Subject: Retractable camera gimbal for a survey twin

We convert light twin-engine aircraft for one customer, a coastal survey and film operator. They need a retractable mount with a six-axis stabilised camera gimbal. It stays inside for take-off and landing, and looks out through a belly hatch in flight. We would take 12 a year at up to 90,000 euros each, without camera and lens.

The aircraft offers six level seats, 20 mm across, for 8 mm bolts. The front pair is 416 mm apart, the next, 330 mm aft, 300 mm apart, and the last, a further 129 mm aft, 456 mm apart. There is a side brace near the front right corner. Deployed, the mount may take 750 mm of width, 1,100 mm of length and 900 mm below the seats; 120 mm is free above them between the beams. The hatch sill lies 550 mm below the seats: stowed, everything stays above it; deployed, the lens centre comes at least 50 mm under it. Mass with camera and lens: 40 kg.

The camera is a daylight cinema body of 104 x 104 x 100 mm and 2.3 kg. Its 2.2 kg zoom is 92 mm across and reaches 219 mm ahead of the lens mount. Allow 1.5 kg more for a later pair.

We need endless pan, roll of ±75 degrees and tilt from +50 to -110 degrees, each at 100 degrees a second, in air of up to 90 m/s. Deploying may take 15 seconds. On a stiff mount the gimbal's first natural frequency should be 20 Hz. If power fails, the mount must stay where it is.

Supply is 28 V behind a 25 A breaker, with 480 W for the gimbal; connectors are MIL-DTL-38999. Expect -30 to +60 °C, rain and spray.

We take it that you have the usual precision workshops, and suppliers for castings, mouldings, composites, forgings, printed parts, electronics and coatings.

**Design reasoning**

**What the air and the weight ask**

At 90 m/s the dynamic pressure is ½ × 1.225 × 90² = 5.0 kPa. With a drag area of 0.066 m² for pod and fork, that is 330 N on the pod. I take its centre of pressure as up to 80, 45 and 64 mm off the pan, roll and tilt axes, which asks 26, 15 and 21 N m of them.

The pod hangs 351 mm below the retract axis, so the air resists retraction with 330 × 0.351 = 116 N m. The swinging parts weigh about 27 kg, some 0.25 m from the axis: 66 N m more. The two do not peak together, but I size the retract drive for 200 N m.

**Getting through the hatch, and the other main choices**

| Choice | Taken | Alternative | Why it loses |
|---|---|---|---|
| Retraction | Cradle swings 86° forward and up on two bearings | Vertical slide | The gimbal and cradle are 485 mm high, so it fits above the sill. But it needs about 250 mm of travel on rails both sides, kept in step and open to spray. That costs more than two bearings and a crank |
| Axis drive | Small motor, 100:1 strain wave gear | Direct drive | A motor of 89 x 12 mm gives 0.4 N m. 28 N m needs 70 times its volume, about 300 x 74 mm; the fork cheek is 28 mm deep |
| Frame | Bolted, milled plates | Welded tube | Welding softens 6061-T6 and pulls the two pivot bores out of line |
| Outer shells | Formed ASA | Carbon lay-up | Lighter and stiffer, but hand work on every shell; the price decides |

The swing has its own price: the stowed snout rises about 95 mm above the seats, through an opening in the top plate. The gimbal first parks at pan 0, roll 0 and tilt +20°.

**Holding the cradle at both ends**

A 4 kN screw actuator pushes an 80 mm crank. Its real lever is 65 mm lowered and 54 mm stowed, so it gives 260 and 217 N m. The stroke used is 109 of 115 mm, 11 s at 10 mm/s. A 600 N gas spring on a 45 mm lever adds 27 N m as the lift begins.

Lowered, the actuator pulls the crank's tail against a hardened button, which takes out the play. The button sees (4,000 × 65 + 330 × 351) / 156 = 2.4 kN, so a strut in the actuator frame stands above it. Stowed, two tapered pins enter rubber seats. Self-locking screw and power-off brake hold both ends; there is no separate up-lock. If a pin breaks, 27 kg swing down on anyone below: a sprung up-lock, released only to lower, must hold the stowed cradle. Its hook, its release and their strength have to be worked out.

**One geared drive, three times**

Pan, roll and tilt share one drive, and pan and roll share one bearing cartridge. At 12 products a year this makes 36 like drives instead of three kinds of 12, which serves the price.

| Axis | Needed | Rated / peak |
|---|---|---|
| Pan | 26 N m | 28 / 45 N m |
| Roll | 15 N m | 28 / 45 N m |
| Tilt | 21 N m | 28 / 45 N m |

The rating is 0.4 N m × 100 × 0.7. Motor speed of 1,700 rpm gives 102°/s at the joint. Twelve M3 screws of class 12.9 on a 26 mm circle hold the flexspline: 3.3 kN × 0.15 × 12 × 13 mm = 77 N m by friction, against 45.

Pan and roll each turn on a back-to-back pair of 60 x 78 x 10 mm angular contact bearings. For tilt, a 30 x 42 x 7 mm pair in the right cheek locates the pod; the left cheek holds the drive and a 60 x 75 x 7 mm bearing. Each drive has a spring-applied brake.

**A yoke that must be stiff, not strong**

The rolling fork sweeps a radius of 186 mm, so the yoke arm's underside lies 200 mm above the roll axis. Air bends the arm with 330 × 0.21 = 69 N m. It is weakest at its first 16 mm bore, where a slot for the leads leaves 70 x 2.5 mm of the upper skin, 18.5 mm from the lower: 69,000 / 18.5 / 175 = 21 MPa. Even tripled at the slot's end, that stays under the 95 MPa or so that 6061-T6 bears in fatigue. Stiffness governs.

**Fine axes round the lens**

Yaw, pitch and roll move ±4° inside the pod. Voice coils of 6 N at 103 and 86 mm give 0.62 and 0.52 N m; a flat coil of 5 N at 84 mm gives 0.42. With the heavier camera the payload stage weighs 7.1 kg, so 0.52 N m holds about 7 mm of imbalance. The sled's slots let the camera slide ±10 mm to balance it.

The thin roll bearing sits in aluminium. From 20 to -30 °C the frame shrinks on it by 126 × 11e-6 × 50 = 0.07 mm, and from 20 to 60 °C the hub swells in it by 110 × 11e-6 × 40 = 0.05 mm. So it has 0.07 mm of play in the frame and 0.05 mm on the hub; 0.01 mm less would pinch it at both ends.

**Pieces for twelve a year**

| Pieces | Material | Process and what it asks |
|---|---|---|
| Trusses, panels, cross frames, cradle | 6061-T6 | Milled from plate; pocket floors of 2 to 2.5 mm, corners rounded for the cutter |
| Gimbal base, control box, yoke arm, roll plate, fork | 6061-T6 | Milled from block |
| Housings, shafts, trunnions, spline plates, pod band | 6061-T6 | Turned, then milled or drilled |
| Stub axles, clevis pins | Stainless 420 | Turned, hardened, ground |
| Stop and pivot pins | Stainless 303 | Turned, then flats or a slot milled |
| Tray | 5052-H32 | Laser cut and bent; inner radius 2.5 mm |
| Flat lids, clamp ring, torque arm | 6061-T6 | Laser cut |
| Pod, yoke and cheek shells | ASA | Vacuum formed; 1.5° of draft on the pod, 2.5° on the yoke |
| Gaskets, baffles | EPDM, foam | Laser cut |
| Boards | FR4 | Reflowed |

Only the formed shells need moulds. The aluminium of the frame, cradle, gimbal base and inner stage is anodised black, that of the joints and yoke is left bare; the outside of the fork and pod is painted white.

Bought: actuator, gas spring, gear sets, motors, brakes, encoders, bearings, slip rings, voice coils, seals, glass, connectors and modules.

**Leads that never twist**

Pan is endless, so its leads pass a slip ring; roll and tilt have one too. They carry 12.6 of 14 A, 9.7 of 14 A and 6.8 of 8 A. The retract axis has a slack loop, and across the fine axes' ±4° the leads simply bend. A stop switch drops one relay, which cuts actuator and gimbal and closes all four brakes.

O-rings seal the pod's seams; lip seals and, on the tilt drive's side, a sealed bearing close the moving joints. The yoke shells only shed rain, so the roll servo board has a sealed box.

**Building and servicing**

The frame is bolted up first, with dowels bringing the pivot bores into line. The cradle is offered up and its bearing housings go in from outside. Drives and cartridges are built on the bench. The gimbal base goes under the cradle, then yoke, bridge and the finished pod between its cheeks. For service, the yoke's rear cover bares the roll board, the cheek covers the tilt drive and encoder.

**Verdict on each target**

The model that follows doesn't have the up-lock, the shorter hood, the deeper arm, the lighter plates and the anodised yoke and joints yet, and must not be released before they are made.

| Target | Verdict |
|---|---|
| 750 x 1,100 x 900 mm | Width and length met: 670 x 996, about 725 wide with the snout to the left. Height met looking ahead, 801; missed with the snout down, up to about 945. The window stands about 70 mm ahead of the lens: a shorter hood with a smaller window must be worked out |
| 120 mm above seats | Met: about 95 |
| Stowed above the 550 mm sill | Met: about 480 |
| Lens 50 mm under sill | Met: 99 |
| Six seats, side brace | Met: four pads, two lugs with spacers, one outer lug |
| 40 kg | Missed: about 46 estimated. At least 6 kg, and whatever the up-lock and the deeper arm add, must come out, first of the frame's plates; what each piece can give has to be worked out |
| Camera, and 1.5 kg more | Fits: the 92 mm lens passes bores of 94; balance of the heavier pair to be tested |
| Pan, roll range | Met; roll stops at ±81° |
| Tilt range | Met ahead. Missed where pan takes the snout under the base: held to +45°, or +35° with roll. The shorter hood must clear the base at +50° too |
| 100°/s | Not shown: the motors allow 102°/s, but the torques rest on an assumed drag. With 2.9 A each, their servos would give full speed only up to 22 N m, short of pan's worst 26, so the controller lets pan draw what roll leaves of their joint 5.8 A. Together they need 26 + 15 = 41 N m of 2 × 22 = 44; their heat goes with the square, 26² + 15² = 901 against 2 × 22² = 968. On tilt, 21 N m of air leaves 1 N m for imbalance. If measured drag is higher, the 480 W must be shared out anew |
| 90 m/s | Met on retract: even both peaks together, 116 + 66 = 182 N m, stay under its least 217. Open on pan: 28 N m against 26 is too thin until drag is measured, snout ahead and across; more drag needs a stronger pan drive |
| 15 s | Met: 11 |
| 20 Hz | Missed: about 12 estimated; the slender yoke is the cause. A deeper arm must be worked out, more than (20 / 12)² = 2.8 times as stiff, since the gears and the fine stage's rubber bushes flex too; it costs mass, and height that the shorter hood must win back |
| Holds without power | Met on retract, 182 N m / 54 mm = 3.4 kN against the screw's 4, and on pan, roll and tilt, at most 26 N m against the brakes' 0.6 × 100 = 60; missed on the fine axes, which have no brakes and go slack within their ±4°. Question to the buyer: is that acceptable, since brakes there cost mass and room? |
| 28 V, 25 A, 480 W | 15.8 A × 28 V = 442 W after the converter; needs 92% efficiency, to be tested. With the actuator running, the breaker carries 480 / 28 + 6.25 = 23.4 A |
| Connectors | Met: supply, control and video leave through MIL-DTL-38999 receptacles. M10 jacks would miss this on the four video lines, so three share a size 23 with coaxial contacts and the fibre has a size 15 |
| -30 to +60 °C | To be tested; at both ends the fine roll bearing's play is just used up, cold by its frame and hot by its hub, so its seats' tolerances must be worked out to add play only |
| Rain and spray | To be tested; the bare aluminium of yoke and joints would corrode in salt spray and must be anodised first |
| 12 a year | The shells' forming moulds are the only special tooling; the hours per mount have yet to be worked out |
| 90,000 euros | Not costed, which must be done before release; shared drives, formed shells and the swing serve it |

design.py (build123d, millimetres) builds the pieces and their assembly, and ends with product, the parts list, where each made piece names the folder of its shop programs. Its other words: bodies: what moves as one, the first standing still; joins: how the copies of a body hold; joints: a tree, each at 0 in the pose drawn; stops: copies that meet at the end of a range; loops: pins that close a linkage; couples: gears, screws, belts and cables; cables: drawn only; order: each copy with the way it comes from, and how far; show: about six seconds of the product at work; stands: false if it is held, hung or bolted down; mounted: what a wall, door or bench holds; yearly: how many are made in a year; spec: the ratings, loads, sizes and flows of such a product; drives: what moves each axis; tools: tool points with their payload; unit: two parts of one bought reducer or screw. Part 1 of 5:

FILE: design.py
"""Retractable aircraft sensor mount with a six-axis stabilised camera gimbal.

Frame and cradle pieces have their origin on the retract axis, gimbal pieces at the pod's centre,
the pan and roll cartridge at its output face. x is across, y aft, z up.
"""
import functools
import math
from bisect import bisect
from dataclasses import dataclass, replace
from itertools import accumulate, groupby

from build123d import *


# ---------------------------------------------------------------- axes and pose
PIVOT_Z = 503.1                   # retract axis above the pod's lowest point
PAN_Y, POD_Z = -115, -351         # pan axis ahead of, and pod centre below, the retract axis
POD_AHEAD = 36                    # tilt axis ahead of the pan axis, which nearly balances the yoke
PAN, ROLL, TILT = 10, 2, -12
ROLL_RANGE, TILT_UP, TILT_DOWN, FINE_RANGE = 75, 50, -110, 4
STOW, PARK_TILT = 86, 20          # stowed, the fork stands 12 under the top plate

TIGHT, SNUG = 0.02, 0.01          # interference on the diameter: of dowels and large bearing rings, of small rings
BONDED = 0.02                     # play on the diameter of a bearing ring that slides on and is set in retaining compound
DOWEL_D = 4
DIAMOND = dict(shank=5, collar=(6, 1.4), head=3.5, land=1)   # of two dowels that lie far apart, the second is a diamond pin
DIAMOND_ROOM = (6.6, 1.5)         # for its collar: across, deep
DOWEL_HOLE, DOWEL_SLIP = DOWEL_D - TIGHT, 4.02
EDGE_BREAK = 0.3                  # the chamfer mill takes it off the open edges of large pieces; small ones are tumbled

# ---------------------------------------------------------------- frame
INSIDE, PLATE, FLOOR = 256, 14, 2.5          # half width between the trusses, plate, pocket floor
OUTSIDE = INSIDE + PLATE
TOP, FRONT, REAR, CHIN = 298, -540, 442, 126
BOSS_R, RECESS_D, RECESS = 52, 94, 8
TRUSS = [(FRONT, TOP, 2), (FRONT, CHIN, 2), (25, -63, BOSS_R), (54, -18, 8), (350, 48, 40), (REAR, 47, 2), (REAR, TOP, 2)]
TRUSS_WINDOWS = [
    [(-506, 274), (-506, 254), (-336, 199, 20), (-45, 274, 7)],
    [(-506, 228), (-506, 160), (-378, 188)],
    [(-296, 185.5, 7), (-30, 104, 20), (4, 104), (4, 255)],
    [(-503, 138), (-58, -10), (-50, 22, 20), (-33, 45, 20), (-33, 82), (-342, 176, 20)],
    [(58, 78), (58, 16), (335, 69)],
    [(32, 246), (32, 112), (60, 103, 20), (355, 93)],
    [(62, 274), (420, 104), (420, 274)]]
CHORD_Z, CHORD_POCKET = 286, 18.5
CHORD_POCKETS = [(-495, -443), (-413, -129), (-97, -36), (68, 222), (250, 384)]
BAR_POCKETS = [((-495, 237), (-44, 96.5), 16), ((-468, 156.5), (-78, 250), 16), ((-478, 118), (-68, -19), 17),
               ((18, 122), (18, 243), 20), ((68, 91), (318, 82), 17), ((68, 1), (316, 53), 20),
               ((72, 248), (372, 106), 17), ((431, 100), (431, 280), 17), ((18, 282), (23, 282), 18.5)]
ROUND_POCKETS = [(-523, 228, 24), (-523, 191, 24), (18, 96, 22), (-13, 66, 22), (38, 58, 20)]
PANEL_HALF, PANEL_T = 248, 14
PANEL_MID = (TOP + CHIN) / 2
PANEL_POST, PANEL_BAR, PANEL_RIM, PANEL_SLOT = 217, 20, 2.5, (233, 66, 18)
POST_LEG, POST_WALL = 30, 8                 # corner post, an angle
POST_SECTION = [(0, 0), (0, POST_LEG), (POST_WALL, POST_LEG), (POST_WALL, POST_WALL), (POST_LEG, POST_WALL), (POST_LEG, 0)]
DECK_Z0, DECK_Z1, DECK_FLOOR = 284, 296, 2  # top plate
DECK_MID = (DECK_Z0 + DECK_Z1) / 2
BAY_HALF, BAY_REAR, BAY_R = 141.5, -188, 62   # its opening, through which the stowed snout rises
DECK_NOTCH = (115, -128, 215)
DECK_POCKETS = [[(157.5, -469), (191, -469), (191, -209), (144.5, -209), (144.5, -436)], [(194, -469), (243, -469), (243, -209), (194, -209)],
                [(193, -206), (243, -206), (243, 6), (216, 6), (126, -123), (193, -123)], [(2, -185), (107, -185), (107, -131), (2, -131)]]
ROUND_PAD = dict(at=(150, -166), d=80, t=12, circle=56, screws=5)
CORNER_PAD = dict(at=(208, -496), d=48, t=11, circle=32, screws=3)
AIRFRAME_BOLT, AIRFRAME_SEAT = 8.4, 20      # 8 mm or 5/16 in bolts to the aircraft, and the seats that they clamp, level with the trusses' top
LUG = dict(half=23, high=32, flange=8, ear=10, hole=28, pitch=15)
BULK_Y0, BULK_Y1, BULK_TOP, BULK_POST = 12, 24, 296, 224
BULKHEAD = [(INSIDE, BULK_TOP), (INSIDE, 75), (BULK_POST, 75), (BULK_POST, 95, 9), (110, 196, 9), (100, 223, 9)]
BULK_WINDOW = [(BULK_POST, 254), (133, 254), (133, 217), (BULK_POST, 135)]
BULK_SLOT, BULK_HOLE = (46, 247, 42, 26), (127, 276, 12)
BULK_DOWELS = (80, 262)                     # they bring both pivot bores into line
MID_Y0, MID_Y1, MID_TOP = 151, 161, 274
TRAY_Z, TRAY_T, TRAY_HOLE, TRAY_GRID = 60, 2.5, 5, 25
TRAY_FRONT, TRAY_THROAT, TRAY_NOTCH, TRAY_FLANGE = 72, 135, (150, 385), 26
REAR_Y0, REAR_Y1 = 427, 437
TAB_X, TAB_T, TAB = 30, 10, [(366, TRAY_Z), (366, 50), (422, 13, 2), (422, TRAY_Z)]
EARTH_BLOCK = (44, 100, 378, 422, 16)
BOX_X0, BOX_X1, BOX_Y0, BOX_Y1, BOX_Z0, BOX_Z1 = 292, 386, 63, 346, 94, 235
BOX_WALL, BOX_PORT_WALL, BOX_LID, BOX_RIB = 2, 4, 2, 9
BOX_FRONT_WALL, BONDED_SEAL = 5, 1
GASKET_T, GASKET_SET = 1, 0.8               # rubber, free and squeezed
FOAM_T, FOAM_SET = 2, 1.35                  # closed-cell foam
BOX_PORT_X, BOX_SOCKETS, BOX_GLANDS = 345, (191, 153), (135, 249)
BRACKET_MID, BRACKET_FEET, BRACKET_TABS = (223, 181), (42, 103), (118, 38)
DRIVER = dict(size=(130, 90), holes=(120, 80), at=(215, 168), post=8,   # retract driver board
              plugs=dict(supply=(-57, 23), switches=(-56, -15), gimbal=(-36, -15), actuator=(17, 20), sensors=((32, -34), (46, -34))))

# ---------------------------------------------------------------- retract axis
PIVOT_BEARING = (30, 55, 13)                # 6006: housing H7, axle k6
AXLE_SHOULDER, HOUSING_D, HOUSING_FLANGE, HOUSING_CIRCLE = 240, 62, 88, 77
CRANK_R, CRANK_ANGLE, CLEVIS_HALF, CLEVIS_GAP, PIN_D = 80, 28, 20, 18, 10
CRANK_PIN = (round(CRANK_R * math.cos(math.radians(CRANK_ANGLE))), round(CRANK_R * math.sin(math.radians(CRANK_ANGLE))))
ANCHOR_PIN, ANCHOR_Z0 = (105, 279), 264
REST_Y, REST_BUTTON = (MID_Y0 + MID_Y1) / 2, (16, 5)   # lowered, the actuator draws the crank's tail against it: across, high
SPRING_X, SPRING_FOOT, SPRING_HEAD, HEAD_LUG_T = 134, (45, 20), (44, 190), 14
STOP_X, STOP_R, STOP_SEAT = 150, 152, 18    # stow stops: across, above the axis, seat bore
STOP_Y, STOP_TOP = (round(v) for v in tuple(Vector(BULK_Y0 - 3, STOP_R).rotate(Axis.Z, STOW))[:2])   # the seat's mouth, seen from the cradle
SENSORS, SENSOR_PLATE, SENSOR_LEGS = [(25, 43), (44.5, -22)], 222, [(5, 62), (46, 36)]

# ---------------------------------------------------------------- cradle and gimbal base
CRADLE_HALF, CRADLE_TOP, CRADLE_DECK, CRADLE_CHIN, CRADLE_BOTTOM = 178, -18, -38, -76, -88
CRADLE_FRONT, CRADLE_REAR = -233, 104
CRADLE = [(-62, CRADLE_FRONT, 8), (163, CRADLE_FRONT, 8), (CRADLE_HALF, -210, 8), (CRADLE_HALF, CRADLE_REAR, 8),
          (-CRADLE_HALF, CRADLE_REAR, 8), (-CRADLE_HALF, -155, 14)]
CHIN_OUTLINE = [(-CRADLE_HALF, CRADLE_FRONT, 8), *CRADLE[1:5]]
CRADLE_EDGE, CHIN_START, CRADLE_ROOM_REAR, ROOM_PLAY = 6, (-95, -150), 74, 3
CRADLE_WINDOW = [(-106, -164, 50), (132, -164, 9), (132, -134, 9), (150, -134, 9), (150, 20, 9), (-106, 20, 9)]
CRADLE_POCKETS = {   # height of the floor: outlines
    CRADLE_CHIN + FLOOR: [[(-60, -229), (131, -229), (139, -220), (163, -220), (167, -206), (167, -189), (-119, -189)]],
    CRADLE_BOTTOM + FLOOR: [[(-142, -173), (-118, -190), (-103, -177), (-142, -134)], [(-174, -142), (-131, -142), (-131, 100), (-162, 100), (-162, 58), (-174, 30), (-174, -42), (-162, -62), (-162, -102), (-174, -118)],
                            [(-128, 77), (-44, 77), (-44, 100), (-128, 100)], [(-26, 77), (26, 77), (26, 100), (-26, 100)], [(44, 77), (162, 77), (162, 100), (44, 100)]],
    CRADLE_DECK + FLOOR: [[(-128, 42), (-44, 42), (-44, 74), (-128, 74)], [(-26, 23), (26, 23), (26, 74), (-26, 74)], [(44, 23), (138, 23), (138, 74), (44, 74)],
                          [(-128, -88), (-109, -88), (-109, 19), (-128, 19)], [(-70, -186), (54, -186), (54, -167), (-70, -167)], [(153, -24), (175, -24), (175, 21), (153, 21)]]}
CRADLE_DRAINS, DRAIN = [(-75, -194), (-62, -194), (125, -195), (-130, -161), (-147, -126), (152, 86)], 3.4
CHEEK = [(-110, CRADLE_DECK, 4), (100, CRADLE_DECK, 4), (100, -14, 8), (14, 64, 30), (-110, -14, 8)]
CHEEK_WINDOWS = [[(-92, -17), (-38, -17), (-38, 17)], [(40, -17), (88, -17), (40, 26)]]
BASE_X0, BASE_X1, BASE_Y0, BASE_Y1, BASE_Z0, BASE_WALL, BASE_LID = -125, 170, -183, 40, -114, 2.5, 1.5
BASE_Z1 = CRADLE_DECK - BASE_LID
BASE = [(BASE_X0, BASE_Y0, 60), (BASE_X1, BASE_Y0, 4), (BASE_X1, BASE_Y1, 4), (BASE_X0, BASE_Y1, 10)]
BASE_BOLTS = [(161, -174), (161, -34), (161, 31), (-116, 31), (-116, -100), (66, -175)]   # six M6, a dowel and a diamond pin
BASE_DOWELS = [(112, -176), (-60, 33)]
FIN_X, FIN_CLEAR, FIN_ANGLE, FIN_PITCH, FIN_GROOVE, FIN_DEPTH = 60, 104, 23, 6, 3.2, 3
FIN_SEAM, BASE_RIB = (99, -38, 50, 0.5), (62, 8, 2, -92)   # radius, angles, depth; place, wide, proud, lower end
BASE_SOCKET, BASE_VIDEO, BASE_FIBRE, BASE_VENT = (-6, -86), (-80, -80), (-130, -80), (-52, -92)
VIDEO_WAYS = [(BASE_VIDEO[0] + u, BASE_VIDEO[1] + v) for u, v in ((6, 5), (6, -5), (-6, 0))] + [BASE_FIBRE]   # three coaxial contacts and the fibre
LID_SOCKET = (105, -15)
BASE_BOARD, BASE_MODULES, BASE_POST = (-56, -8), [(112, -118), (50, -8)], -102
SERVO = dict(size=(80, 52), holes=(72, 44), plugs=dict(supply=(40, 8, 4), motor=(-40, 8, 4), encoder=(-40, -9, 2.2)),   # axis servo board; its plugs lie flat: mouth and height
             pegs=[(35.4, 8), (-35.4, 4.1), (-35.4, 11.9)])
BOARD_T = 1.6

# ---------------------------------------------------------------- geared drive of pan, roll and tilt; its z starts at the flexspline's boss
RATIO = 100
FLEX_BOSS, FLEX_CUP, FLEX_CIRCLE, SPLINE_D, SPLINE_CIRCLE, SPLINE_Z, GEAR_END = 32, 50.8, 26, 70, 62, 8, 14   # strain wave set of size 20, short cup
WAVE_Z, WAVE_FLAT, HUB_PASSAGE = 8.8, 9.3, 16.2
ROTOR_BEARING, ROTOR_BEARING_Z = (20, 27, 4), (15.5, 34.5)   # 6704
MOTOR = dict(stator=(89, 69, 17.5, 29.5), rotor=(68, 58, 17.5, 29.5))   # outside, inside, from, to
BRAKE, BRAKE_DISC, BRAKE_HUB = (52, 28, 22.5, 34.5), (45, 24, 26), (23, 21)   # as the motor; across, from, to; across, flats
DRIVE_D, DRIVE_PILOT, DRIVE_CIRCLE, PILOT_Z, CUP_Z = 108, 92, 102, 11.5, 16
CUP_D, CUP_END, CUP_BOSS, CUP_TOP, CUP_CIRCLE = 93, 37, 48, 39.5, 38
LEAD_Z, LEAD_BUSH = 32, (5, 3.2, 4)         # outside, inside, long
CAPSULE_D, CAPSULE_HEAD, CAPSULE_COLLAR = 15.5, (46, 5.7), 16   # slip rings

# ---------------------------------------------------------------- pan and roll cartridge
THIN_BEARING = (60, 78, 10)                 # 71812, a back-to-back pair
SHAFT_D, SHAFT_PILOT, SHAFT_BORE, SHAFT_CIRCLE, SHAFT_FLOOR, NUT_THREAD = 66, 36, 31, 47, 29.5, 58
NOSE_D, NOSE_Z, SEAT_Z, REAR_BEARING_Z, NUT_Z, LEDGE_Z, DRIVE_Z = 90, 10, 16, 28, 38, 41, 39.5
ENCODER_RING = (72, 56, 44, 47)
FLANGE_D, FLANGE_CIRCLE, PAN_BOSS, PAN_LEADS = 112, 101, 133, 120   # the pan cartridge is turned so that its leads face the board

# ---------------------------------------------------------------- yoke
SKIN = 2.5
ARM_HALF, ARM_Z0, ARM_Z1, ARM_Y0, ARM_Y1, ARM_END, ARM_KNEE, ARM_BACK = 42, 200, 221, 232, 258, 68, 100, 110
ARM_BORES = [(81, 16), (99, 16), (114, 10), (135, 16)]   # cross bores leave two skins that carry the twist: y, diameter
KNEE_BORES = [(79, 111.5, 18), (67, 113.3, 22), (54, 114.3, 24), (40.5, 114.5, 24), (27, 114.2, 24), (14, 113.6, 22), (4, 110, 12)]   # angle, radius, diameter
ROLL_Y, ROLL_PLATE_R, ROLL_PLATE_T, ROLL_PLATE_TOP = 210, 66, 26, 100
ROLL_STOP_R, ROLL_LUG = 51, (6, 8)          # the buffers meet the lug 6 degrees past the range: wide, high
BUFFER, STOP_DOWEL = (10, 6), (6, 14)       # across, long
CHORD = Rot(-45, 0, 0)                      # y runs from the fairing's nose to its foot, z is the pull of its two shells
# the room inside them: along the chord, height of the parting, depth below it, height above it, half width
FAIRING = [(-175, 128, 15, 13.5, 89), (-145, 161, 26, 11.2, 89), (-120, 186, 26, 9.5, 89), (-70, 235, 26, 11, 90), (-30, 267, 22, 13.5, 91), (10, 281, 21.5, 16, 96), (50, 281, 33.5, 20, 102),
           (100, 254.5, 49.5, 39, 114), (150, 209.5, 54.5, 61, 125.5), (200, 159, 53, 66.5, 119), (235, 131, 25, 59, 106), (276, 121, 12, 32, 84)]
FAIRING_NOSE, FAIRING_FOOT, FAIRING_FULL, FAIRING_DRAFT, FAIRING_GAP, FAIRING_SKIN = 76, 48, 4, 2.5, 0.6, 2
COVER_SPLIT = 50                            # along the chord: the cover behind it comes off for the roll board
FAIRING_PILLARS = [(ARM_HALF, 52, 211, 44), (ROLL_PLATE_R, 241, 0, 55)]   # foot, length
NOSE_NOTCH, REAR_NOTCH = ((56, -10), (70, -26), 13, 208), ((120, 25), (136, 25), 15, 239)   # in each side of the fairing's rim: from, to, wide, floor
COVER_PILLARS = [(52, ROLL_Y + NOSE_Z + ROLL_PLATE_T, 34, 52), (44, ARM_Y0, -44, 65)]
SERVO_BOX = dict(size=(112, 64), high=17, wall=2.5, end=4, floor=2, post=5, lid=1.5, at=94)   # it keeps the roll board dry
SHAFT_HOLE, STOP_HOLE, GROMMET = 72, 118, (9, 6, 2)   # grommet: across, waist, flange

# ---------------------------------------------------------------- fork
FORK_IN, FORK_OUT, FORK_FLOOR, FORK_HALF, FORK_NOSE, FORK_HEEL, FORK_TAIL = 139, 167, 2, 82, -147, 132, 176
FORK_RIM, FORK_WALL, FORK_EDGE = 2.5, 5.5, 2
TILT_STOP_X, TILT_STOP_R = 158.5, 58
COVER_DOME = [(15, 0), (22, 1.2), (33, 4.5), (46, 8.5), (58, 11), (67, 11.8)]   # inset from the rim, height
COVER_BULGE, COVER_HATCH, COVER_PLUG = (45, 8, 40, 3.5), (64, 45, 70, 22), (56, -42, 26)
GROOVE = (1.5, 0.4)                         # round the hatch and the plug
COVER_SCREWS = [(-128, 34), (-46, 72), (42, 72), (116, 72)]
BRIDGE_HALF, BRIDGE_Y0, BRIDGE_IN, BRIDGE_WALL, BRIDGE_HUB, BRIDGE_LID = 70, 122, 180, 2, (32, 30), 1.5
BRIDGE = [(FORK_IN, BRIDGE_Y0, 1), (FORK_IN, ROLL_Y, 62), (75, BRIDGE_IN, 40), (126, 133, 10), (126, BRIDGE_Y0, 1)]
BRIDGE_PORT = (147, 9)
TILT_BEARING, TILT_BEARING_X = (30, 42, 7), (143, 152)   # 71806: this pair, in the right cheek, locates the pod
TILT_RING, TRUNNION_END, HUB_END, HUB_SCREW_CIRCLE = (72, 58, 155, 161), 161, 165, 23
TORQUE_ARM = dict(x=165.5, t=3, angle=140, screws=(42, 50))   # it holds the tilt slip ring's body
DRIVE_BEARING, DRIVE_X, DRIVE_NOSE, DRIVE_BOSS_X = (60, 75, 7), 131.5, 82, 137   # 6712, in the left cheek: both rings are bonded, which keeps the flexspline in its mesh
DRIVE_TRUNNION_X, DRIVE_TRUNNION_CIRCLE, DRIVE_PAD = 124.5, 42, 45
TRUNNION_X, TRUNNION_FLANGE, TRUNNION_CIRCLE, TRUNNION_PILOT, TRUNNION_BORE = 131, 56, 45, 24, 16
CHEEK_BOARD, FORK_BOLT_Y = (86, 150), 129

# ---------------------------------------------------------------- pod
POD_R, SEAM_R, SEAM_Y, POD_BORE, RIB_R, PAD_R = 136, 135, 84, 133.5, 122, 116
HOOD_LENGTH, DOME_LENGTH, WINDOW_SLANT, HOOD_DRAFT = 170, 74, 7, 4.5
DOME_KNEE, DOME_CROWN = (53, 64), (50, 280)   # corners of the rear shell's section, with their radii
WINDOW = [(126, 64, 30), (126, -56, 36), (48, -99, 40)]   # half of its outline, with corner radii
RIM_T, RIM_EDGE, RIM_LIP, RIM_LEDGE, GLASS_T = 8, 3, 4.5, 11, 3
SEAM_SCREWS, SEAM_CIRCLE, SEAM_LEAN, SEAM_RING_T, SEAM_GAP = 12, 255, 20, 5, 0.3
NOTCH = (10.5, 6.5, 31)                      # screw notch: wide at the seam, at its tip, long
BREATHER = 66                               # a like slot ahead of each cheek
SKIRT, COLLAR, SEAM_CORD = (2.4, 4), (1.2, 32), 1.5   # the seam ring's skirt and collar (thick, long) and its O-ring
SEAM_LEAD = (1.2, 20, 0.3)                  # the band's lead-in for that O-ring, to ISO 3601-2: long, degrees, radius of its edges
BAFFLE_SQUEEZE, FIN_PACK = 0.3, (16, 9, 120)   # fins: degrees, high, long

# ---------------------------------------------------------------- inner stage and payload
YAW_RING, YAW_HALF, YAW_BOSS = (110, 103), 10, 113
PIVOT_PIN, PIN_THREAD, FINE_BEARING, FINE_BOSS = 17, 12, (8, 22, 7), 14   # head to shoulder; M12 x 1; 708; half width of its boss
YAW_BEARING = (8, 22, 11)                   # 30/8: its two rows take thrust both ways, and keep the pin square in its isolator
ISOLATOR, ISOLATOR_PAD = (26, 11), 17       # the yaw pins sit in rubber: across, long; half width of its pad
ROLL_PLAY = (0.05, 0.07)                    # on the hub, in the frame: what heat and cold take up
YAW_SEAT, PITCH_SEAT, PITCH_R, PITCH_HALF = 112, 93, 73, 9
ROLL_BEARING, HUB_BORE, HUB_CIRCLE, CLAMP_CIRCLE = (110, 126, 8), 96, 103, 137
COIL_SEAT, COIL_OFFSET, MAGNET_Y, PITCH_INSET = 103, 21, 30, 17
ROLL_MAGNET = dict(half=16, inner=74, outer=95, pole=9, gap=7, bridge=2)   # a U of two poles, open toward the lens
ROLL_COIL = dict(half=11, inner=71.5, outer=93.5, thick=5, foot=10)        # its foot lies behind the rod plate's tab
CAMERA, CAMERA_Y, LENS_D, LENS_FRONT = (104, 104, 100), 33, 84, -186
LENS_GEARS, LENS_GEAR, MOTOR_GEAR, MOTOR_ARM = (-44, -76, -108), 110 * 0.8, 42 * 0.8, 28
ROLL_COIL_Y, ROLL_TAB_Y = -PITCH_HALF - ROLL_MAGNET["pole"] - ROLL_MAGNET["gap"] / 2, -20
RODS, ROD_D, ROD_LENGTH = (62, 22), 15, 130
SLED_HALF, SLED_T, SLED_END, SLED_TRAVEL, AMPLIFIER_Y = 34, 8, 125, 10, 108

# ---------------------------------------------------------------- screws; all are set with medium threadlocker
PITCH = {2.5: 0.45, 3: 0.5, 4: 0.7, 5: 0.8, 6: 1, 8: 1.25}
CLEARANCE = {2.5: 2.9, 3: 3.4, 4: 4.5, 5: 5.5, 6: 6.6, 8: 9}
CAP, BUTTON, FLAT = "ISO4762", "ISO7380", "ISO10642"
HEADS = {CAP: {2.5: (4.5, 2.5, 2), 3: (5.5, 3, 2.5), 4: (7, 4, 3), 5: (8.5, 5, 4), 6: (10, 6, 5), 8: (13, 8, 6)},
         BUTTON: {3: (5.7, 1.65, 2), 4: (7.6, 2.2, 2.5), 8: (14, 4.4, 5)},
         FLAT: {3: (6.72, 1.86, 2), 4: (8.96, 2.48, 2.5), 5: (11.2, 3.1, 3)}}   # across, high, key
X, Y, Z = Vector(1, 0, 0), Vector(0, 1, 0), Vector(0, 0, 1)
CUT = Mode.SUBTRACT
UPRIGHT, HANGING = (Align.CENTER, Align.CENTER, Align.MIN), (Align.CENTER, Align.CENTER, Align.MAX)


@dataclass(frozen=True)
class Screws:
    """Screws of one size. A place is the middle of the head's bearing face, z pointing out; grip reaches to the tapped piece."""
    kind: str
    d: float
    length: float
    grip: float
    places: tuple
    sink: float = 0
    grade: str = ""   # the property class of an alloy steel screw; the others are stainless

    def at(self, *frames):
        return replace(self, places=tuple(frame * place for frame in frames for place in self.places))

    def both_sides(self):
        flip = lambda v: (-v.X, v.Y, v.Z)
        return replace(self, places=self.places + tuple(facing(flip(p.position), flip(Plane(p).z_dir)) for p in self.places))


def facing(spot, way):
    return Location(Plane(origin=spot, z_dir=way))


def screws(kind, d, length, grip, way, spots, sink=0, grade=""):
    return Screws(kind, d, length, grip, tuple(facing(spot, way) for spot in spots), sink, grade)


def circle(d, count, start=0):
    return [(d / 2 * math.cos(a), d / 2 * math.sin(a)) for a in (math.radians(start + 360 * k / count) for k in range(count))]


def corners(size, at=(0, 0)):
    return [(at[0] + i * size[0] / 2, at[1] + j * size[1] / 2) for i in (-1, 1) for j in (-1, 1)]


# ---------------------------------------------------------------- where the pieces and their screws sit
HALF_TURN = Rot(0, 180, 0)
LUGS = [Pos(OUTSIDE, -515, 150), Pos(INSIDE, -37, 268) * Rot(0, 0, 180), Pos(-INSIDE, -37, 268)]
BRACKETS = [Location(), Pos(0, 2 * BRACKET_MID[0], 2 * BRACKET_MID[1]) * Rot(180, 0, 0)]
PIVOTS = [Location(Plane.YZ), Rot(0, 0, 180) * Location(Plane.YZ)]
PAN_CARTRIDGE = Pos(0, PAN_Y, POD_Z + ARM_Z1) * Rot(0, 0, PAN_LEADS)
PAN_SHAFT = Pos(0, POD_AHEAD, ARM_Z1)
ROLL_CARTRIDGE = Pos(0, ROLL_Y, 0) * Rot(-90, 0, 0) * Rot(0, 0, 180)
CHEEKS = [Location(), HALF_TURN]
TILT_SIDES = [side * Location(Plane.YZ) for side in CHEEKS]
CARTRIDGE_DRIVE, TILT_DRIVE = Pos(0, 0, DRIVE_Z), Location(Plane.YZ.offset(DRIVE_X))
SEAMS = [Pos(0, -SEAM_Y, 0) * Rot(90, 0, 0), Pos(0, SEAM_Y, 0) * Rot(-90, 0, 0)]
WINDOW_AT = Pos(0, 0, HOOD_LENGTH) * Rot(WINDOW_SLANT, 0, 0)
YAW_MOTOR = Pos(COIL_SEAT, 0, COIL_OFFSET)
PITCH_MOTOR = Pos(COIL_OFFSET, 0, COIL_SEAT - PITCH_INSET) * Rot(0, -90, 0)
YAW_PINS = [facing((0, 0, s * (YAW_SEAT + PIVOT_PIN)), s * Z) for s in (1, -1)]
PITCH_PINS = [facing((s * (PITCH_SEAT + PIVOT_PIN), 0, 0), s * X) for s in (1, -1)]
SERVO_BOX_AT = Pos(0, ARM_Y1, SERVO_BOX["at"]) * Rot(-90, 0, 0)
ROLL_BOARD = SERVO_BOX_AT * Pos(0, 0, SERVO_BOX["post"])
TILT_BOARD = Location(Plane((CHEEK_BOARD[1], CHEEK_BOARD[0], 0), x_dir=Z, z_dir=X))
PAN_BOARD = Pos(*BASE_BOARD, BASE_POST)
DRIVER_BOARD = Location(Plane((BOX_X0 + BOX_WALL + DRIVER["post"], *DRIVER["at"]), x_dir=Y, z_dir=X))
BOX_SOCKETS_AT = [Location(Plane((BOX_PORT_X, BOX_Y0, z), x_dir=X, z_dir=-Y)) for z in BOX_SOCKETS]
BASE_SOCKET_AT, VIDEO_SOCKET_AT, FIBRE_SOCKET_AT = (Location(Plane((BASE_X1, *at), x_dir=Y, z_dir=X)) for at in (BASE_SOCKET, BASE_VIDEO, BASE_FIBRE))
LID_SOCKET_AT = Pos(*LID_SOCKET, CRADLE_DECK)

SUNK, POCKETED = OUTSIDE - 5.5, INSIDE + FLOOR
POST_SIDE = screws(CAP, 5, 16, SUNK - INSIDE, X, [(SUNK, -520, z) for z in (255, 168)], 5.5).both_sides()
DECK_SIDE = screws(CAP, 5, 20, SUNK - INSIDE, X, [(SUNK, y, DECK_MID) for y in (-520, -13)], 5.5).both_sides()
DECK_POCKETED = screws(CAP, 5, 12, FLOOR, X, [(POCKETED, y, DECK_MID) for y in (-470, -340, -210, -80)]).both_sides()
BULK_SIDE = screws(CAP, 5, 12, FLOOR, X, [(POCKETED, 18, z) for z in (96, 183, 235, 282)]).both_sides()
FRAME_DOWELS = [facing((s * INSIDE, (BULK_Y0 + BULK_Y1) / 2, z), s * X) for s in (1, -1) for z in BULK_DOWELS]
INNER_LUG_HOLES = [lug * Pos(LUG["hole"], 0, 8 - LUG["high"] + LUG["ear"]) for lug in LUGS[1:]]
REST_STUD = screws(CAP, 6, 12, TRAY_T, -Z, [(0, REST_Y, TRAY_Z)])
MID_SIDE = screws(CAP, 5, 12, FLOOR, X, [(POCKETED, 156, z) for z in (88, 208, 284)]).both_sides()
REAR_SIDE = screws(CAP, 5, 12, FLOOR, X, [(POCKETED, 432, z) for z in (135, 268)]).both_sides()
REAR_FOOT = screws(CAP, 5, 20, SUNK - INSIDE, X, [(SUNK, 432, 62)], 5.5).both_sides()
PANEL_TOP = screws(CAP, 5, 20, 8.5, -Y, [(PANEL_SLOT[0], FRONT - 8.5, DECK_MID)], 5.5).both_sides()
PANEL_FOOT = screws(CAP, 5, 16, 8.5, -Y, [(PANEL_SLOT[0], FRONT - 8.5, 138)], 5.5).both_sides()
PANEL_POCKETED = screws(CAP, 5, 10, FLOOR, -Y, [(PANEL_SLOT[0], FRONT - FLOOR, PANEL_MID)]).both_sides()
LUG_SCREWS = screws(CAP, 6, 20, LUG["flange"], X, [(LUG["flange"], s * LUG["pitch"], 0) for s in (1, -1)])
TRAY_FRONT_SCREWS = screws(BUTTON, 4, 12, TRAY_T, -Z, [(x, 156, TRAY_Z) for x in (-225, -75, 75, 225)])
TRAY_REAR_SCREWS = screws(BUTTON, 4, 12, TRAY_T, -Y, [(x, REAR_Y0 - TRAY_T, 77) for x in (-125, 0, 125)])
TAB_SCREWS = screws(BUTTON, 4, 12, TRAY_T, Z, [(0, y, TRAY_Z + TRAY_T) for y in (392, 412)])
TABS = [Pos(s * TAB_X, 0, 0) for s in (1, -1)]
EARTH_SCREWS = screws(BUTTON, 4, 12, TRAY_T, Z, [(x, 400, TRAY_Z + TRAY_T) for x in (56, 88)])
CLAMP_AT = (237.5, 100)   # a hole of the tray, under which the gimbal's lead is clamped
CLAMP_SCREW = screws(BUTTON, 4, 8, TRAY_T, Z, [(*CLAMP_AT, TRAY_Z + TRAY_T)])
BOND_SCREWS = screws(CAP, 6, 12, 0, -Y, [(s * 99, BULK_Y0, 240) for s in (1, -1)])
BRACKET_SCREWS = screws(CAP, 6, 25, 15, X, [(OUTSIDE + 15, BRACKET_FEET[0], BRACKET_MID[1] + s * BRACKET_FEET[1]) for s in (1, -1)], 7)
BOX_SCREWS = screws(CAP, 5, 12, BOX_WALL + BONDED_SEAL, X, [(BOX_X0 + BOX_WALL + BONDED_SEAL, BRACKET_TABS[0], BRACKET_MID[1] + s * BRACKET_TABS[1]) for s in (1, -1)])
BOX_LID_SPOTS = corners((BOX_Y1 - BOX_Y0 - 16, BOX_Z1 - BOX_Z0 - 16), ((BOX_Y0 + BOX_Y1) / 2, (BOX_Z0 + BOX_Z1) / 2))
BOX_LID_SCREWS = screws(BUTTON, 4, 10, BOX_LID + FOAM_SET, X, [(BOX_X1 + FOAM_SET + BOX_LID, y, z) for y, z in BOX_LID_SPOTS])
DRIVER_SCREWS = screws(CAP, 3, 6, BOARD_T, Z, [(*p, BOARD_T) for p in corners(DRIVER["holes"])])
SERVO_SCREWS = screws(CAP, 3, 6, BOARD_T, Z, [(*p, BOARD_T) for p in corners(SERVO["holes"])])
SERVO_LONG_SCREWS = replace(SERVO_SCREWS, length=12, grip=BOARD_T + SERVO_BOX["post"])
SERVO_LID_SPOTS = corners([size - 9 for size in SERVO_BOX["size"]])
SERVO_LID_SCREWS = screws(BUTTON, 3, 8, SERVO_BOX["lid"] + GASKET_SET, Z, [(*p, SERVO_BOX["high"] + GASKET_SET + SERVO_BOX["lid"]) for p in SERVO_LID_SPOTS])
SERVO_LEADS = {lead: (x, y + aside, high) for lead, plug, aside in (("supply", "supply", 0), ("motor", "motor", -3), ("brake", "motor", 4), ("encoder", "encoder", 0))
               for x, y, high in [SERVO["plugs"][plug]]}
SERVO_BOX_PORTS = [facing((math.copysign(SERVO_BOX["size"][0] / 2, x), y, SERVO_BOX["post"] + BOARD_T + high), math.copysign(1, x) * X) for x, y, high in SERVO_LEADS.values()]
SMALL_SOCKET, LARGE_SOCKET = dict(flange=31, holes=24.6, back=22, barrel=23), dict(flange=43, holes=35, back=34, barrel=35)   # MIL-DTL-38999 sizes 15 and 23: M22 and M34 at the back
SOCKET_PLAY = 1.5                           # of the cut-out round a socket's back
SMALL_SOCKET_SCREWS = screws(CAP, 3, 8, 2.5 + GASKET_SET, Z, [(*p, 2.5 + GASKET_SET) for p in corners((SMALL_SOCKET["holes"],) * 2)])
LID_NUTS = corners((SMALL_SOCKET["holes"],) * 2, LID_SOCKET)
LARGE_SOCKET_SCREWS = screws(CAP, 3, 8, 2.5 + GASKET_SET, Z, [(*p, 2.5 + GASKET_SET) for p in corners((LARGE_SOCKET["holes"],) * 2)])
HOUSING_SCREWS = screws(FLAT, 4, 8, 3, Z, [(*p, OUTSIDE - RECESS + 3) for p in circle(HOUSING_CIRCLE, 4, 45)])
AXLE_SCREWS = screws(CAP, 5, 16, 6, Z, [(*p, CRADLE_HALF + PLATE + 6) for p in circle(52, 6)])
CAP_SCREW = screws(BUTTON, 8, 35, 21.2, Z, [(0, 0, OUTSIDE + 4)])
CHEEK_SCREWS = screws(CAP, 6, 25, PLATE, X, [(CRADLE_HALF + PLATE, y, -28) for y in (-98, -62, 56, 88)])
FLAG_SCREW = screws(CAP, 5, 12, 0, X, [(CRADLE_HALF + PLATE, *SENSORS[0])])
SENSOR_SCREWS = screws(CAP, 4, 40, INSIDE - SENSOR_PLATE, -X, [(SENSOR_PLATE, y, z) for y, z in SENSOR_LEGS])
# spare tie points for the installer's straps and clamps, each with its screw
CRADLE_TIES = screws(BUTTON, 4, 6, 0, -Y, [(148, CRADLE_FRONT, -45)]), screws(BUTTON, 4, 6, 0, X, [(CRADLE_HALF, -196, -40), (CRADLE_HALF, 82, -47)])
TRUSS_TIES = screws(BUTTON, 4, 6, 0, X, [(OUTSIDE, -55, -23), (OUTSIDE, 339, 84)])
CRANK_SCREWS = screws(CAP, 8, 25, 10, Z, [(x, y, CRADLE_TOP + 10) for x in (-35, 35) for y in (56, 92)])
ANCHOR_FRONT = screws(CAP, 6, 20, 5.5, -Y, [(x, BULK_Y1 - 5.5, ANCHOR_PIN[1]) for x in (-12, 12)], 6.5)
ANCHOR_REAR = screws(CAP, 6, 20, MID_Y1 - MID_Y0, Y, [(x, MID_Y1, ANCHOR_PIN[1]) for x in (-12, 12)])
FOOT_LUG_SCREWS = screws(CAP, 5, 16, 6, Z, [(SPRING_X + 12, y, CRADLE_TOP + 6) for y in (29, 66)])
HEAD_LUG_SCREWS = screws(CAP, 5, 25, HEAD_LUG_T, Y, [(SPRING_X - 11, BULK_Y1 + HEAD_LUG_T, SPRING_HEAD[1] + dz) for dz in (17, 40)])
BASE_SCREWS = screws(CAP, 6, 25, 15, Z, [(x, y, BASE_Z1 + 15) for x, y in BASE_BOLTS], 6.5)
MODULE_SCREWS = screws(CAP, 3, 8, 3, Z, [(*p, 3) for p in corners((52, 50))])
MODULES = [Pos(x, y, BASE_POST) for x, y in BASE_MODULES]
CARTRIDGE_SCREWS = screws(FLAT, 4, 12, SEAT_Z - NOSE_Z, -Z, [(*p, NOSE_Z) for p in circle(FLANGE_CIRCLE, 6)])
FLEX_SCREWS = screws(CAP, 3, 8, 2, Z, [(*p, 2) for p in circle(FLEX_CIRCLE, 12, 15)], grade="12.9")   # tightened to 2 N m
SPLINE_SCREWS = screws(FLAT, 3, 8, CUP_Z + 1 - GEAR_END, Z, [(*p, CUP_Z + 1) for p in circle(SPLINE_CIRCLE, 6)])
BRAKE_SCREWS = screws(FLAT, 3, 10, CUP_TOP - BRAKE[3], Z, [(*p, CUP_TOP) for p in circle(CUP_CIRCLE, 3, 30)])
DRIVE_SCREWS = screws(CAP, 3, 10, CUP_Z + 3 - GEAR_END, Z, [(*p, CUP_Z + 3) for p in circle(DRIVE_CIRCLE, 6, 30)])
MOTOR_LEAD, BRAKE_LEAD = (Rot(0, 0, angle) * facing((CUP_D / 2, 0, LEAD_Z), X) for angle in (0, -12))
ENCODER_LEAD = facing((DRIVE_PILOT / 2 + LEAD_BUSH[2], 0, (LEDGE_Z + DRIVE_Z + SPLINE_Z) / 2), X)
SLIP_RING_AT = CARTRIDGE_DRIVE * Pos(0, 0, CUP_TOP + GASKET_SET)
SLIP_RING_SCREWS = screws(CAP, 3, 8, 3 + GASKET_SET, Z, [(*p, 3) for p in circle(CUP_CIRCLE, 3, 90)], CAPSULE_HEAD[1] - 3)
TILT_SLIP_RING_AT = Pos(0, 0, TORQUE_ARM["x"] + TORQUE_ARM["t"])
TILT_SLIP_RING_SCREWS = replace(SLIP_RING_SCREWS, length=6, grip=3)
TORQUE_ARM_SPOTS = [circle(2 * r, 1, TORQUE_ARM["angle"])[0] for r in TORQUE_ARM["screws"]]
TORQUE_ARM_SCREWS = screws(BUTTON, 3, 8, TORQUE_ARM["t"], Z, [(*p, 0) for p in TORQUE_ARM_SPOTS]).at(TILT_SLIP_RING_AT)
ARM_SCREWS = screws(CAP, 5, 25, 15, -Z, [(*p, -15) for p in circle(SHAFT_CIRCLE, 6)], 6)
BRIDGE_SCREWS = screws(CAP, 5, 20, 10, -Z, [(*p, -10) for p in circle(SHAFT_CIRCLE, 6)], ROLL_Y - BRIDGE_IN - 10)
SHAFT_DOWEL = Pos(0, -SHAFT_CIRCLE / 2, 0)
ROLL_STOPS = [facing((s * ROLL_STOP_R, ROLL_Y, 0), Y) for s in (1, -1)]
TILT_STOPS = [facing((TILT_STOP_X, 0, s * TILT_STOP_R), X) for s in (1, -1)]
LAP_SCREWS = screws(FLAT, 5, 25, ARM_Y0 - ROLL_Y - NOSE_Z, -Y, [(x, ROLL_Y + NOSE_Z, z) for x in (-33, 0, 33) for z in (75, 93)])
PILLAR_STUDS = screws(CAP, 4, 8, 0, X, [p[:3] for p in FAIRING_PILLARS]).both_sides()
COVER_STUDS = screws(CAP, 4, 8, 0, Y, [p[:3] for p in COVER_PILLARS]).both_sides()
GROMMET_T = 2 * GROMMET[2] + FAIRING_SKIN
FAIRING_SCREWS = screws(BUTTON, 4, 16, GROMMET_T, X, [(x + long + GROMMET_T, y, z) for x, y, z, long in FAIRING_PILLARS]).both_sides()
YOKE_TOP_SCREWS = screws(BUTTON, 4, 16, GROMMET_T, Z, [(34, y, ARM_Z1 + GROMMET_T) for y in (66, 123)]).both_sides()
YOKE_BACK_SCREWS = screws(BUTTON, 4, 16, GROMMET_T, Y, [(x, y + long + GROMMET_T, z) for x, y, z, long in COVER_PILLARS]).both_sides()
FORK_SCREWS = screws(CAP, 5, 16, 6, X, [(FORK_IN + 6, FORK_BOLT_Y, z) for z in (-54, -22, 22, 54)])
FORK_DOWELS = [facing((FORK_IN, FORK_BOLT_Y, s * 38), X) for s in (1, -1)]
COVER_SCREW_SET = screws(BUTTON, 3, 8, SKIN - 0.3, X, [(FORK_OUT - 0.3, y, s * z) for y, z in COVER_SCREWS for s in (1, -1)], 0.5)
BRIDGE_PORTS = [facing((s * FORK_IN, BRIDGE_PORT[0], t * BRIDGE_PORT[1]), s * X) for s in (1, -1) for t in (1, -1)]
BRIDGE_LID_SPOTS = [(132, 129), (55, 185), (-55, 185), (-132, 129)]
BRIDGE_LID_SCREWS = screws(BUTTON, 3, 6, BRIDGE_LID, Z, [(x, y, BRIDGE_HALF + BRIDGE_LID) for x, y in BRIDGE_LID_SPOTS])
TRUNNION_SCREWS = screws(FLAT, 4, 12, 5, Z, [(*p, TRUNNION_X + 5) for p in circle(TRUNNION_CIRCLE, 4, 45)])
DRIVE_TRUNNION_SCREWS = screws(FLAT, 4, 16, DRIVE_X + 1 - DRIVE_TRUNNION_X, Z, [(*p, DRIVE_X + 1) for p in circle(DRIVE_TRUNNION_CIRCLE, 6, 30)])
TILT_HUB_SCREWS = screws(FLAT, 3, 12, HUB_END - TRUNNION_END, Z, [(*p, HUB_END) for p in circle(HUB_SCREW_CIRCLE, 4, 45)])
TILT_HUB_DOWELS = [Pos(*p, TRUNNION_END) for p in circle(HUB_SCREW_CIRCLE, 4)[:2]]
SEAM_RISE = math.tan(math.radians(SEAM_LEAN))
SEAM_SEAT = SEAM_R - SKIN - 0.2
SEAM_SCREW_SET = Screws(CAP, 3, 12, SEAM_RING_T + BONDED_SEAL, tuple(
    Rot(0, 0, 360 * k / SEAM_SCREWS) * Pos(SEAM_CIRCLE / 2, 0, (SEAM_SEAT - SEAM_CIRCLE / 2) * SEAM_RISE) * Rot(0, SEAM_LEAN, 0) * Pos(0, 0, SEAM_RING_T + BONDED_SEAL)
    for k in range(SEAM_SCREWS)))
MAGNET_SCREWS = screws(CAP, 3, 40, 32, Y, [(18, MAGNET_Y + 32, z) for z in (-7, 7)])
MAGNET_LONG_SCREWS = replace(MAGNET_SCREWS, length=55, grip=32 + MAGNET_Y - FINE_BOSS)
COIL_SCREWS = screws(CAP, 2.5, 8, 3, Y, [(0, YAW_HALF + 3, z) for z in (-6, 6)])
FAN_SCREWS = screws(CAP, 3, 16, 10, Y, [(-121, DRIVE_PAD + 10, z) for z in (-20, 20)])
CLAMP_SCREWS = screws(BUTTON, 3, 8, 2, -Y, [(x, -PITCH_HALF - 2, z) for x, z in circle(CLAMP_CIRCLE, 6, 30)])
ROD_PLATE_SCREWS = screws(CAP, 3, 16, 9.1, -Y, [(x, -18, z) for x, z in circle(HUB_CIRCLE, 6)], 6)
SLED_SCREWS = screws(CAP, 4, 16, 8, Y, [(x, 19, z) for x, z in circle(HUB_CIRCLE + 2, 12, 15)[7:11:3]])
SLED_TOP = -CAMERA[2] / 2
AMPLIFIER_AT, INERTIAL_AT = (Pos(x, y, SLED_TOP - SLED_T) * HALF_TURN for x, y in ((0, AMPLIFIER_Y), (22, 44)))
AMPLIFIER_SCREWS = screws(CAP, 3, 10, 3, Z, [(*p, 3) for p in corners((52, 22))]).at(AMPLIFIER_AT)
INERTIAL_SCREWS = screws(CAP, 3, 10, 3, Z, [(0, s * 12, 3) for s in (1, -1)]).at(INERTIAL_AT)
ROD_REACH, MESH = math.hypot(*RODS), (LENS_GEAR + MOTOR_GEAR) / 2
TO_LENS, INTO_MESH = math.degrees(math.atan2(RODS[1], RODS[0])), math.degrees(math.acos((ROD_REACH ** 2 + MOTOR_ARM ** 2 - MESH ** 2) / (2 * ROD_REACH * MOTOR_ARM)))
LENS_MOTORS = [Pos(s * RODS[0], y, RODS[1]) * Rot(90, 0, 0) * Rot(0, 0, 90 + s * (90 + TO_LENS) + hand * INTO_MESH) for y, s, hand in zip(LENS_GEARS, (1, -1, 1), (-1, 1, 1))]
CAMERA_SCREWS = [(9.525, 1.588, 52), (6.35, 1.27, 77.4)]   # 3/8-16 and 1/4-20, an inch apart: diameter, pitch, y


# ---------------------------------------------------------------- features
def side(x):
    return Plane.YZ.offset(x)


def front(y):
    """Sketches in x and z; extrudes forward."""
    return Plane.XZ.offset(-y)


def level(z):
    return Plane.XY.offset(z)


def outline(points, r=0):
    """A polygon. A third number at a corner is its radius or, if negative, its chamfer; r holds for the others."""
    spots, turns, edges = [Vector(*p[:2]) for p in points], [], []
    for k, p in enumerate(spots):
        size = points[k][2] if len(points[k]) > 2 else r
        a, b = (spots[k - 1] - p).normalized(), (spots[(k + 1) % len(spots)] - p).normalized()
        half = math.radians(a.get_angle(b)) / 2
        back = size / math.tan(half) if size > 0 else -size
        turns.append((p + a * back, p + (a + b).normalized() * (size / math.sin(half) - size) if size > 0 else None, p + b * back))
    for (start, middle, end), (onward, _, _) in zip(turns, turns[1:] + turns[:1]):
        if (end - start).length > 1e-6:
            edges.append(Edge.make_three_point_arc(start, middle, end) if middle is not None else Edge.make_line(start, end))
        if (onward - end).length > 1e-6:
            edges.append(Edge.make_line(end, onward))
    face = Face(Wire(edges))
    return face if face.normal_at().Z > 0 else -face


def shape(points, r=0, mode=Mode.ADD):
    add(outline(points, r), mode=mode)


def oblong(u0, u1, v0, v1, r=0, mode=Mode.ADD):
    shape([(u0, v0), (u1, v0), (u1, v1), (u0, v1)], r, mode)


def discs(spots, d, mode=Mode.ADD):
    with Locations(*spots):
        Circle(d / 2, mode=mode)


def slot(a, b, width, mode=Mode.ADD):
    with Locations(((a[0] + b[0]) / 2, (a[1] + b[1]) / 2)):
        SlotCenterToCenter(math.dist(a, b), width, rotation=math.degrees(math.atan2(b[1] - a[1], b[0] - a[0])), mode=mode)


def mirrored(points):
    return [(-p[0], *p[1:]) for p in points[::-1]]


def blend(sketch, r):
    """Rounds every sharp corner of a sketch, for the cutter."""
    sharp = []
    for vertex in sketch.vertices():
        ways = [e.tangent_at(t) for e in sketch.edges() for t in (0, 1) if (e.position_at(t) - Vector(vertex)).length < 1e-5]
        if len(ways) == 2 and ways[0].cross(ways[1]).length > 0.02:
            sharp.append(vertex)
    fillet(sharp, r)


def reachable(sketch, r):
    """What a cutter of that radius reaches of a pocket's outline."""
    add(Face(sketch.faces().sort_by(SortBy.AREA)[-1].outer_wire().offset_2d(-r).offset_2d(r)), mode=Mode.REPLACE)


def turned(profile):
    """Revolves (radius, z) corners about z."""
    revolve(Plane.XZ * outline(profile), Axis.Z)


def bores(places, d, depth, lead=0):
    """Holes from each place down its z, with a lead-in chamfer."""
    with Locations(*places):
        Cylinder(d / 2, depth, align=HANGING, mode=CUT)
        if lead:
            Cone(d / 2, d / 2 + lead, lead, align=HANGING, mode=CUT)


def clearance(*sets):
    for s in sets:
        across, high, _ = HEADS[s.kind][s.d]
        bores([p * Pos(0, 0, 0.5) for p in s.places], CLEARANCE[s.d], s.grip + 1)
        with Locations(*s.places):
            if s.kind == FLAT:
                Cone(s.d / 2, across / 2, high, align=HANGING, mode=CUT)
            if s.sink:
                Cylinder(across / 2 + 0.5, s.sink, align=UPRIGHT, mode=CUT)


def tapped(*sets):
    for s in sets:
        mouths = [p * Pos(0, 0, 0.5 - s.grip) for p in s.places]
        deep = math.ceil(s.length - s.grip + 1.5 * PITCH[s.d]) + 0.5
        bores(mouths, s.d, deep)
        bores(mouths, round(s.d - PITCH[s.d], 2), deep + 2 * PITCH[s.d])

# ================================================================ frame
def truss():
    with BuildPart() as part:
        with BuildSketch(side(INSIDE)):
            shape(TRUSS)
            for window in TRUSS_WINDOWS:
                shape(window, 5, CUT)
        extrude(amount=PLATE)
        with BuildSketch(side(OUTSIDE)):
            for y0, y1 in CHORD_POCKETS:
                slot((y0, CHORD_Z), (y1, CHORD_Z), CHORD_POCKET)
            for a, b, width in BAR_POCKETS:
                slot(a, b, width)
            for y, z, d in ROUND_POCKETS:
                discs([(y, z)], d)
        extrude(amount=FLOOR - PLATE, mode=CUT)
        bores([facing((OUTSIDE, 0, 0), X)], RECESS_D, RECESS)
        bores([facing((OUTSIDE - RECESS, 0, 0), X)], HOUSING_D, PLATE, 0.5)
        clearance(POST_SIDE, DECK_SIDE, DECK_POCKETED, BULK_SIDE, MID_SIDE, REAR_SIDE, REAR_FOOT)
        bores([place * HALF_TURN for place in FRAME_DOWELS], DOWEL_SLIP, 7)
        bores([FRAME_DOWELS[1] * HALF_TURN], *DIAMOND_ROOM)
        tapped(HOUSING_SCREWS.at(PIVOTS[0]), LUG_SCREWS.at(LUGS[1]))
    return part.part


def make_side_truss_right():
    with BuildPart() as part:
        add(truss())
        tapped(LUG_SCREWS.at(LUGS[0]), BRACKET_SCREWS.at(*BRACKETS), SENSOR_SCREWS, TRUSS_TIES)
    return part.part


def make_side_truss_left():
    with BuildPart() as part:
        add(mirror(truss(), Plane.YZ, mode=Mode.PRIVATE))
    return part.part


def make_front_panel():
    high = TOP - PANEL_MID
    slope, waist, inner = (high - 12) / PANEL_POST, 12, high - PANEL_BAR
    tip, edge = (inner - waist) / slope, PANEL_POST * slope - waist
    middle = [outline([(-tip, PANEL_MID + s * inner), (0, PANEL_MID + s * waist, 14), (tip, PANEL_MID + s * inner)], 6) for s in (1, -1)]
    outer = [outline([(s * waist / slope, PANEL_MID, 7), (s * PANEL_POST, PANEL_MID + edge), (s * PANEL_POST, PANEL_MID - edge)], 4) for s in (1, -1)]
    rims = lambda windows: [Face(window.outer_wire().offset_2d(PANEL_RIM)) for window in windows]
    with BuildPart() as part:
        with BuildSketch(front(FRONT)):
            oblong(-PANEL_HALF, PANEL_HALF, CHIN, TOP, 3)
            add(middle + outer, mode=CUT)
        extrude(amount=PANEL_T)
        with BuildSketch(front(FRONT - PANEL_T)) as pocket:
            oblong(-PANEL_POST, PANEL_POST, CHIN + PANEL_RIM, TOP - PANEL_RIM)
            add(rims(outer), mode=CUT)
            reachable(pocket, 6.2)
            add(rims(middle), mode=CUT)
            x, length, wide = PANEL_SLOT
            for s in (1, -1):
                slot((s * x, PANEL_MID - (length - wide) / 2), (s * x, PANEL_MID + (length - wide) / 2), wide)
        extrude(amount=FLOOR - PANEL_T, mode=CUT)
        clearance(PANEL_TOP, PANEL_FOOT, PANEL_POCKETED)
    return part.part


def corner_post():
    with BuildPart() as part:
        with BuildSketch(level(CHIN)):
            shape([(INSIDE - u, FRONT + v) for u, v in POST_SECTION])
        extrude(amount=DECK_Z0 - CHIN)
        tapped(POST_SIDE, PANEL_FOOT, PANEL_POCKETED)
    return part.part


def make_corner_post_right():
    return corner_post()


def make_corner_post_left():
    with BuildPart() as part:
        add(mirror(corner_post(), Plane.YZ, mode=Mode.PRIVATE))
    return part.part


def pad_screws(pad):
    return screws(CAP, 4, 12, pad["t"] - 5, -Z, [(*p, 5 - pad["t"]) for p in circle(pad["circle"], pad["screws"], 90)], 5)


def pad_places(pad):
    return [Pos(s * pad["at"][0], pad["at"][1], DECK_Z0) for s in (1, -1)]


def make_top_plate():
    with BuildPart() as part:
        with BuildSketch(level(DECK_Z0)):
            half = [(BAY_HALF, BAY_REAR, BAY_R), (BAY_HALF, -440, 40), (182, FRONT, 3), (INSIDE, FRONT), (INSIDE, BULK_Y0), (DECK_NOTCH[2], BULK_Y0, 3), (*DECK_NOTCH[:2], 25)]
            shape(half + mirrored(half))
        extrude(amount=DECK_Z1 - DECK_Z0)
        with BuildSketch(level(DECK_Z0)):
            for pocket in DECK_POCKETS:
                shape(pocket, 9)
                shape(mirrored(pocket), 9)
        extrude(amount=DECK_Z1 - DECK_Z0 - DECK_FLOOR, mode=CUT)
        tapped(DECK_SIDE, DECK_POCKETED, PANEL_TOP)
        for pad in (ROUND_PAD, CORNER_PAD):
            tapped(pad_screws(pad).at(*pad_places(pad)))
            bores([p * Rot(180, 0, 0) for p in pad_places(pad)], AIRFRAME_SEAT, DECK_Z1 - DECK_Z0)
        bores([Pos(hole.position.X, hole.position.Y, DECK_Z1) for hole in INNER_LUG_HOLES], AIRFRAME_SEAT + 1, DECK_FLOOR + 1)
    return part.part


def pad(size):
    r, t, spigot, seat = size["d"] / 2, size["t"], AIRFRAME_SEAT / 2 - 0.05, TOP - DECK_Z0
    with BuildPart() as part:
        turned([(AIRFRAME_BOLT / 2, seat, -0.5), (spigot, seat, -0.5), (spigot, 0), (r, 0, -0.5), (r, -t, -2), (AIRFRAME_BOLT / 2, -t, -0.5)])
        clearance(pad_screws(size))
    return part.part


def make_round_pad():
    return pad(ROUND_PAD)


def make_corner_pad():
    return pad(CORNER_PAD)
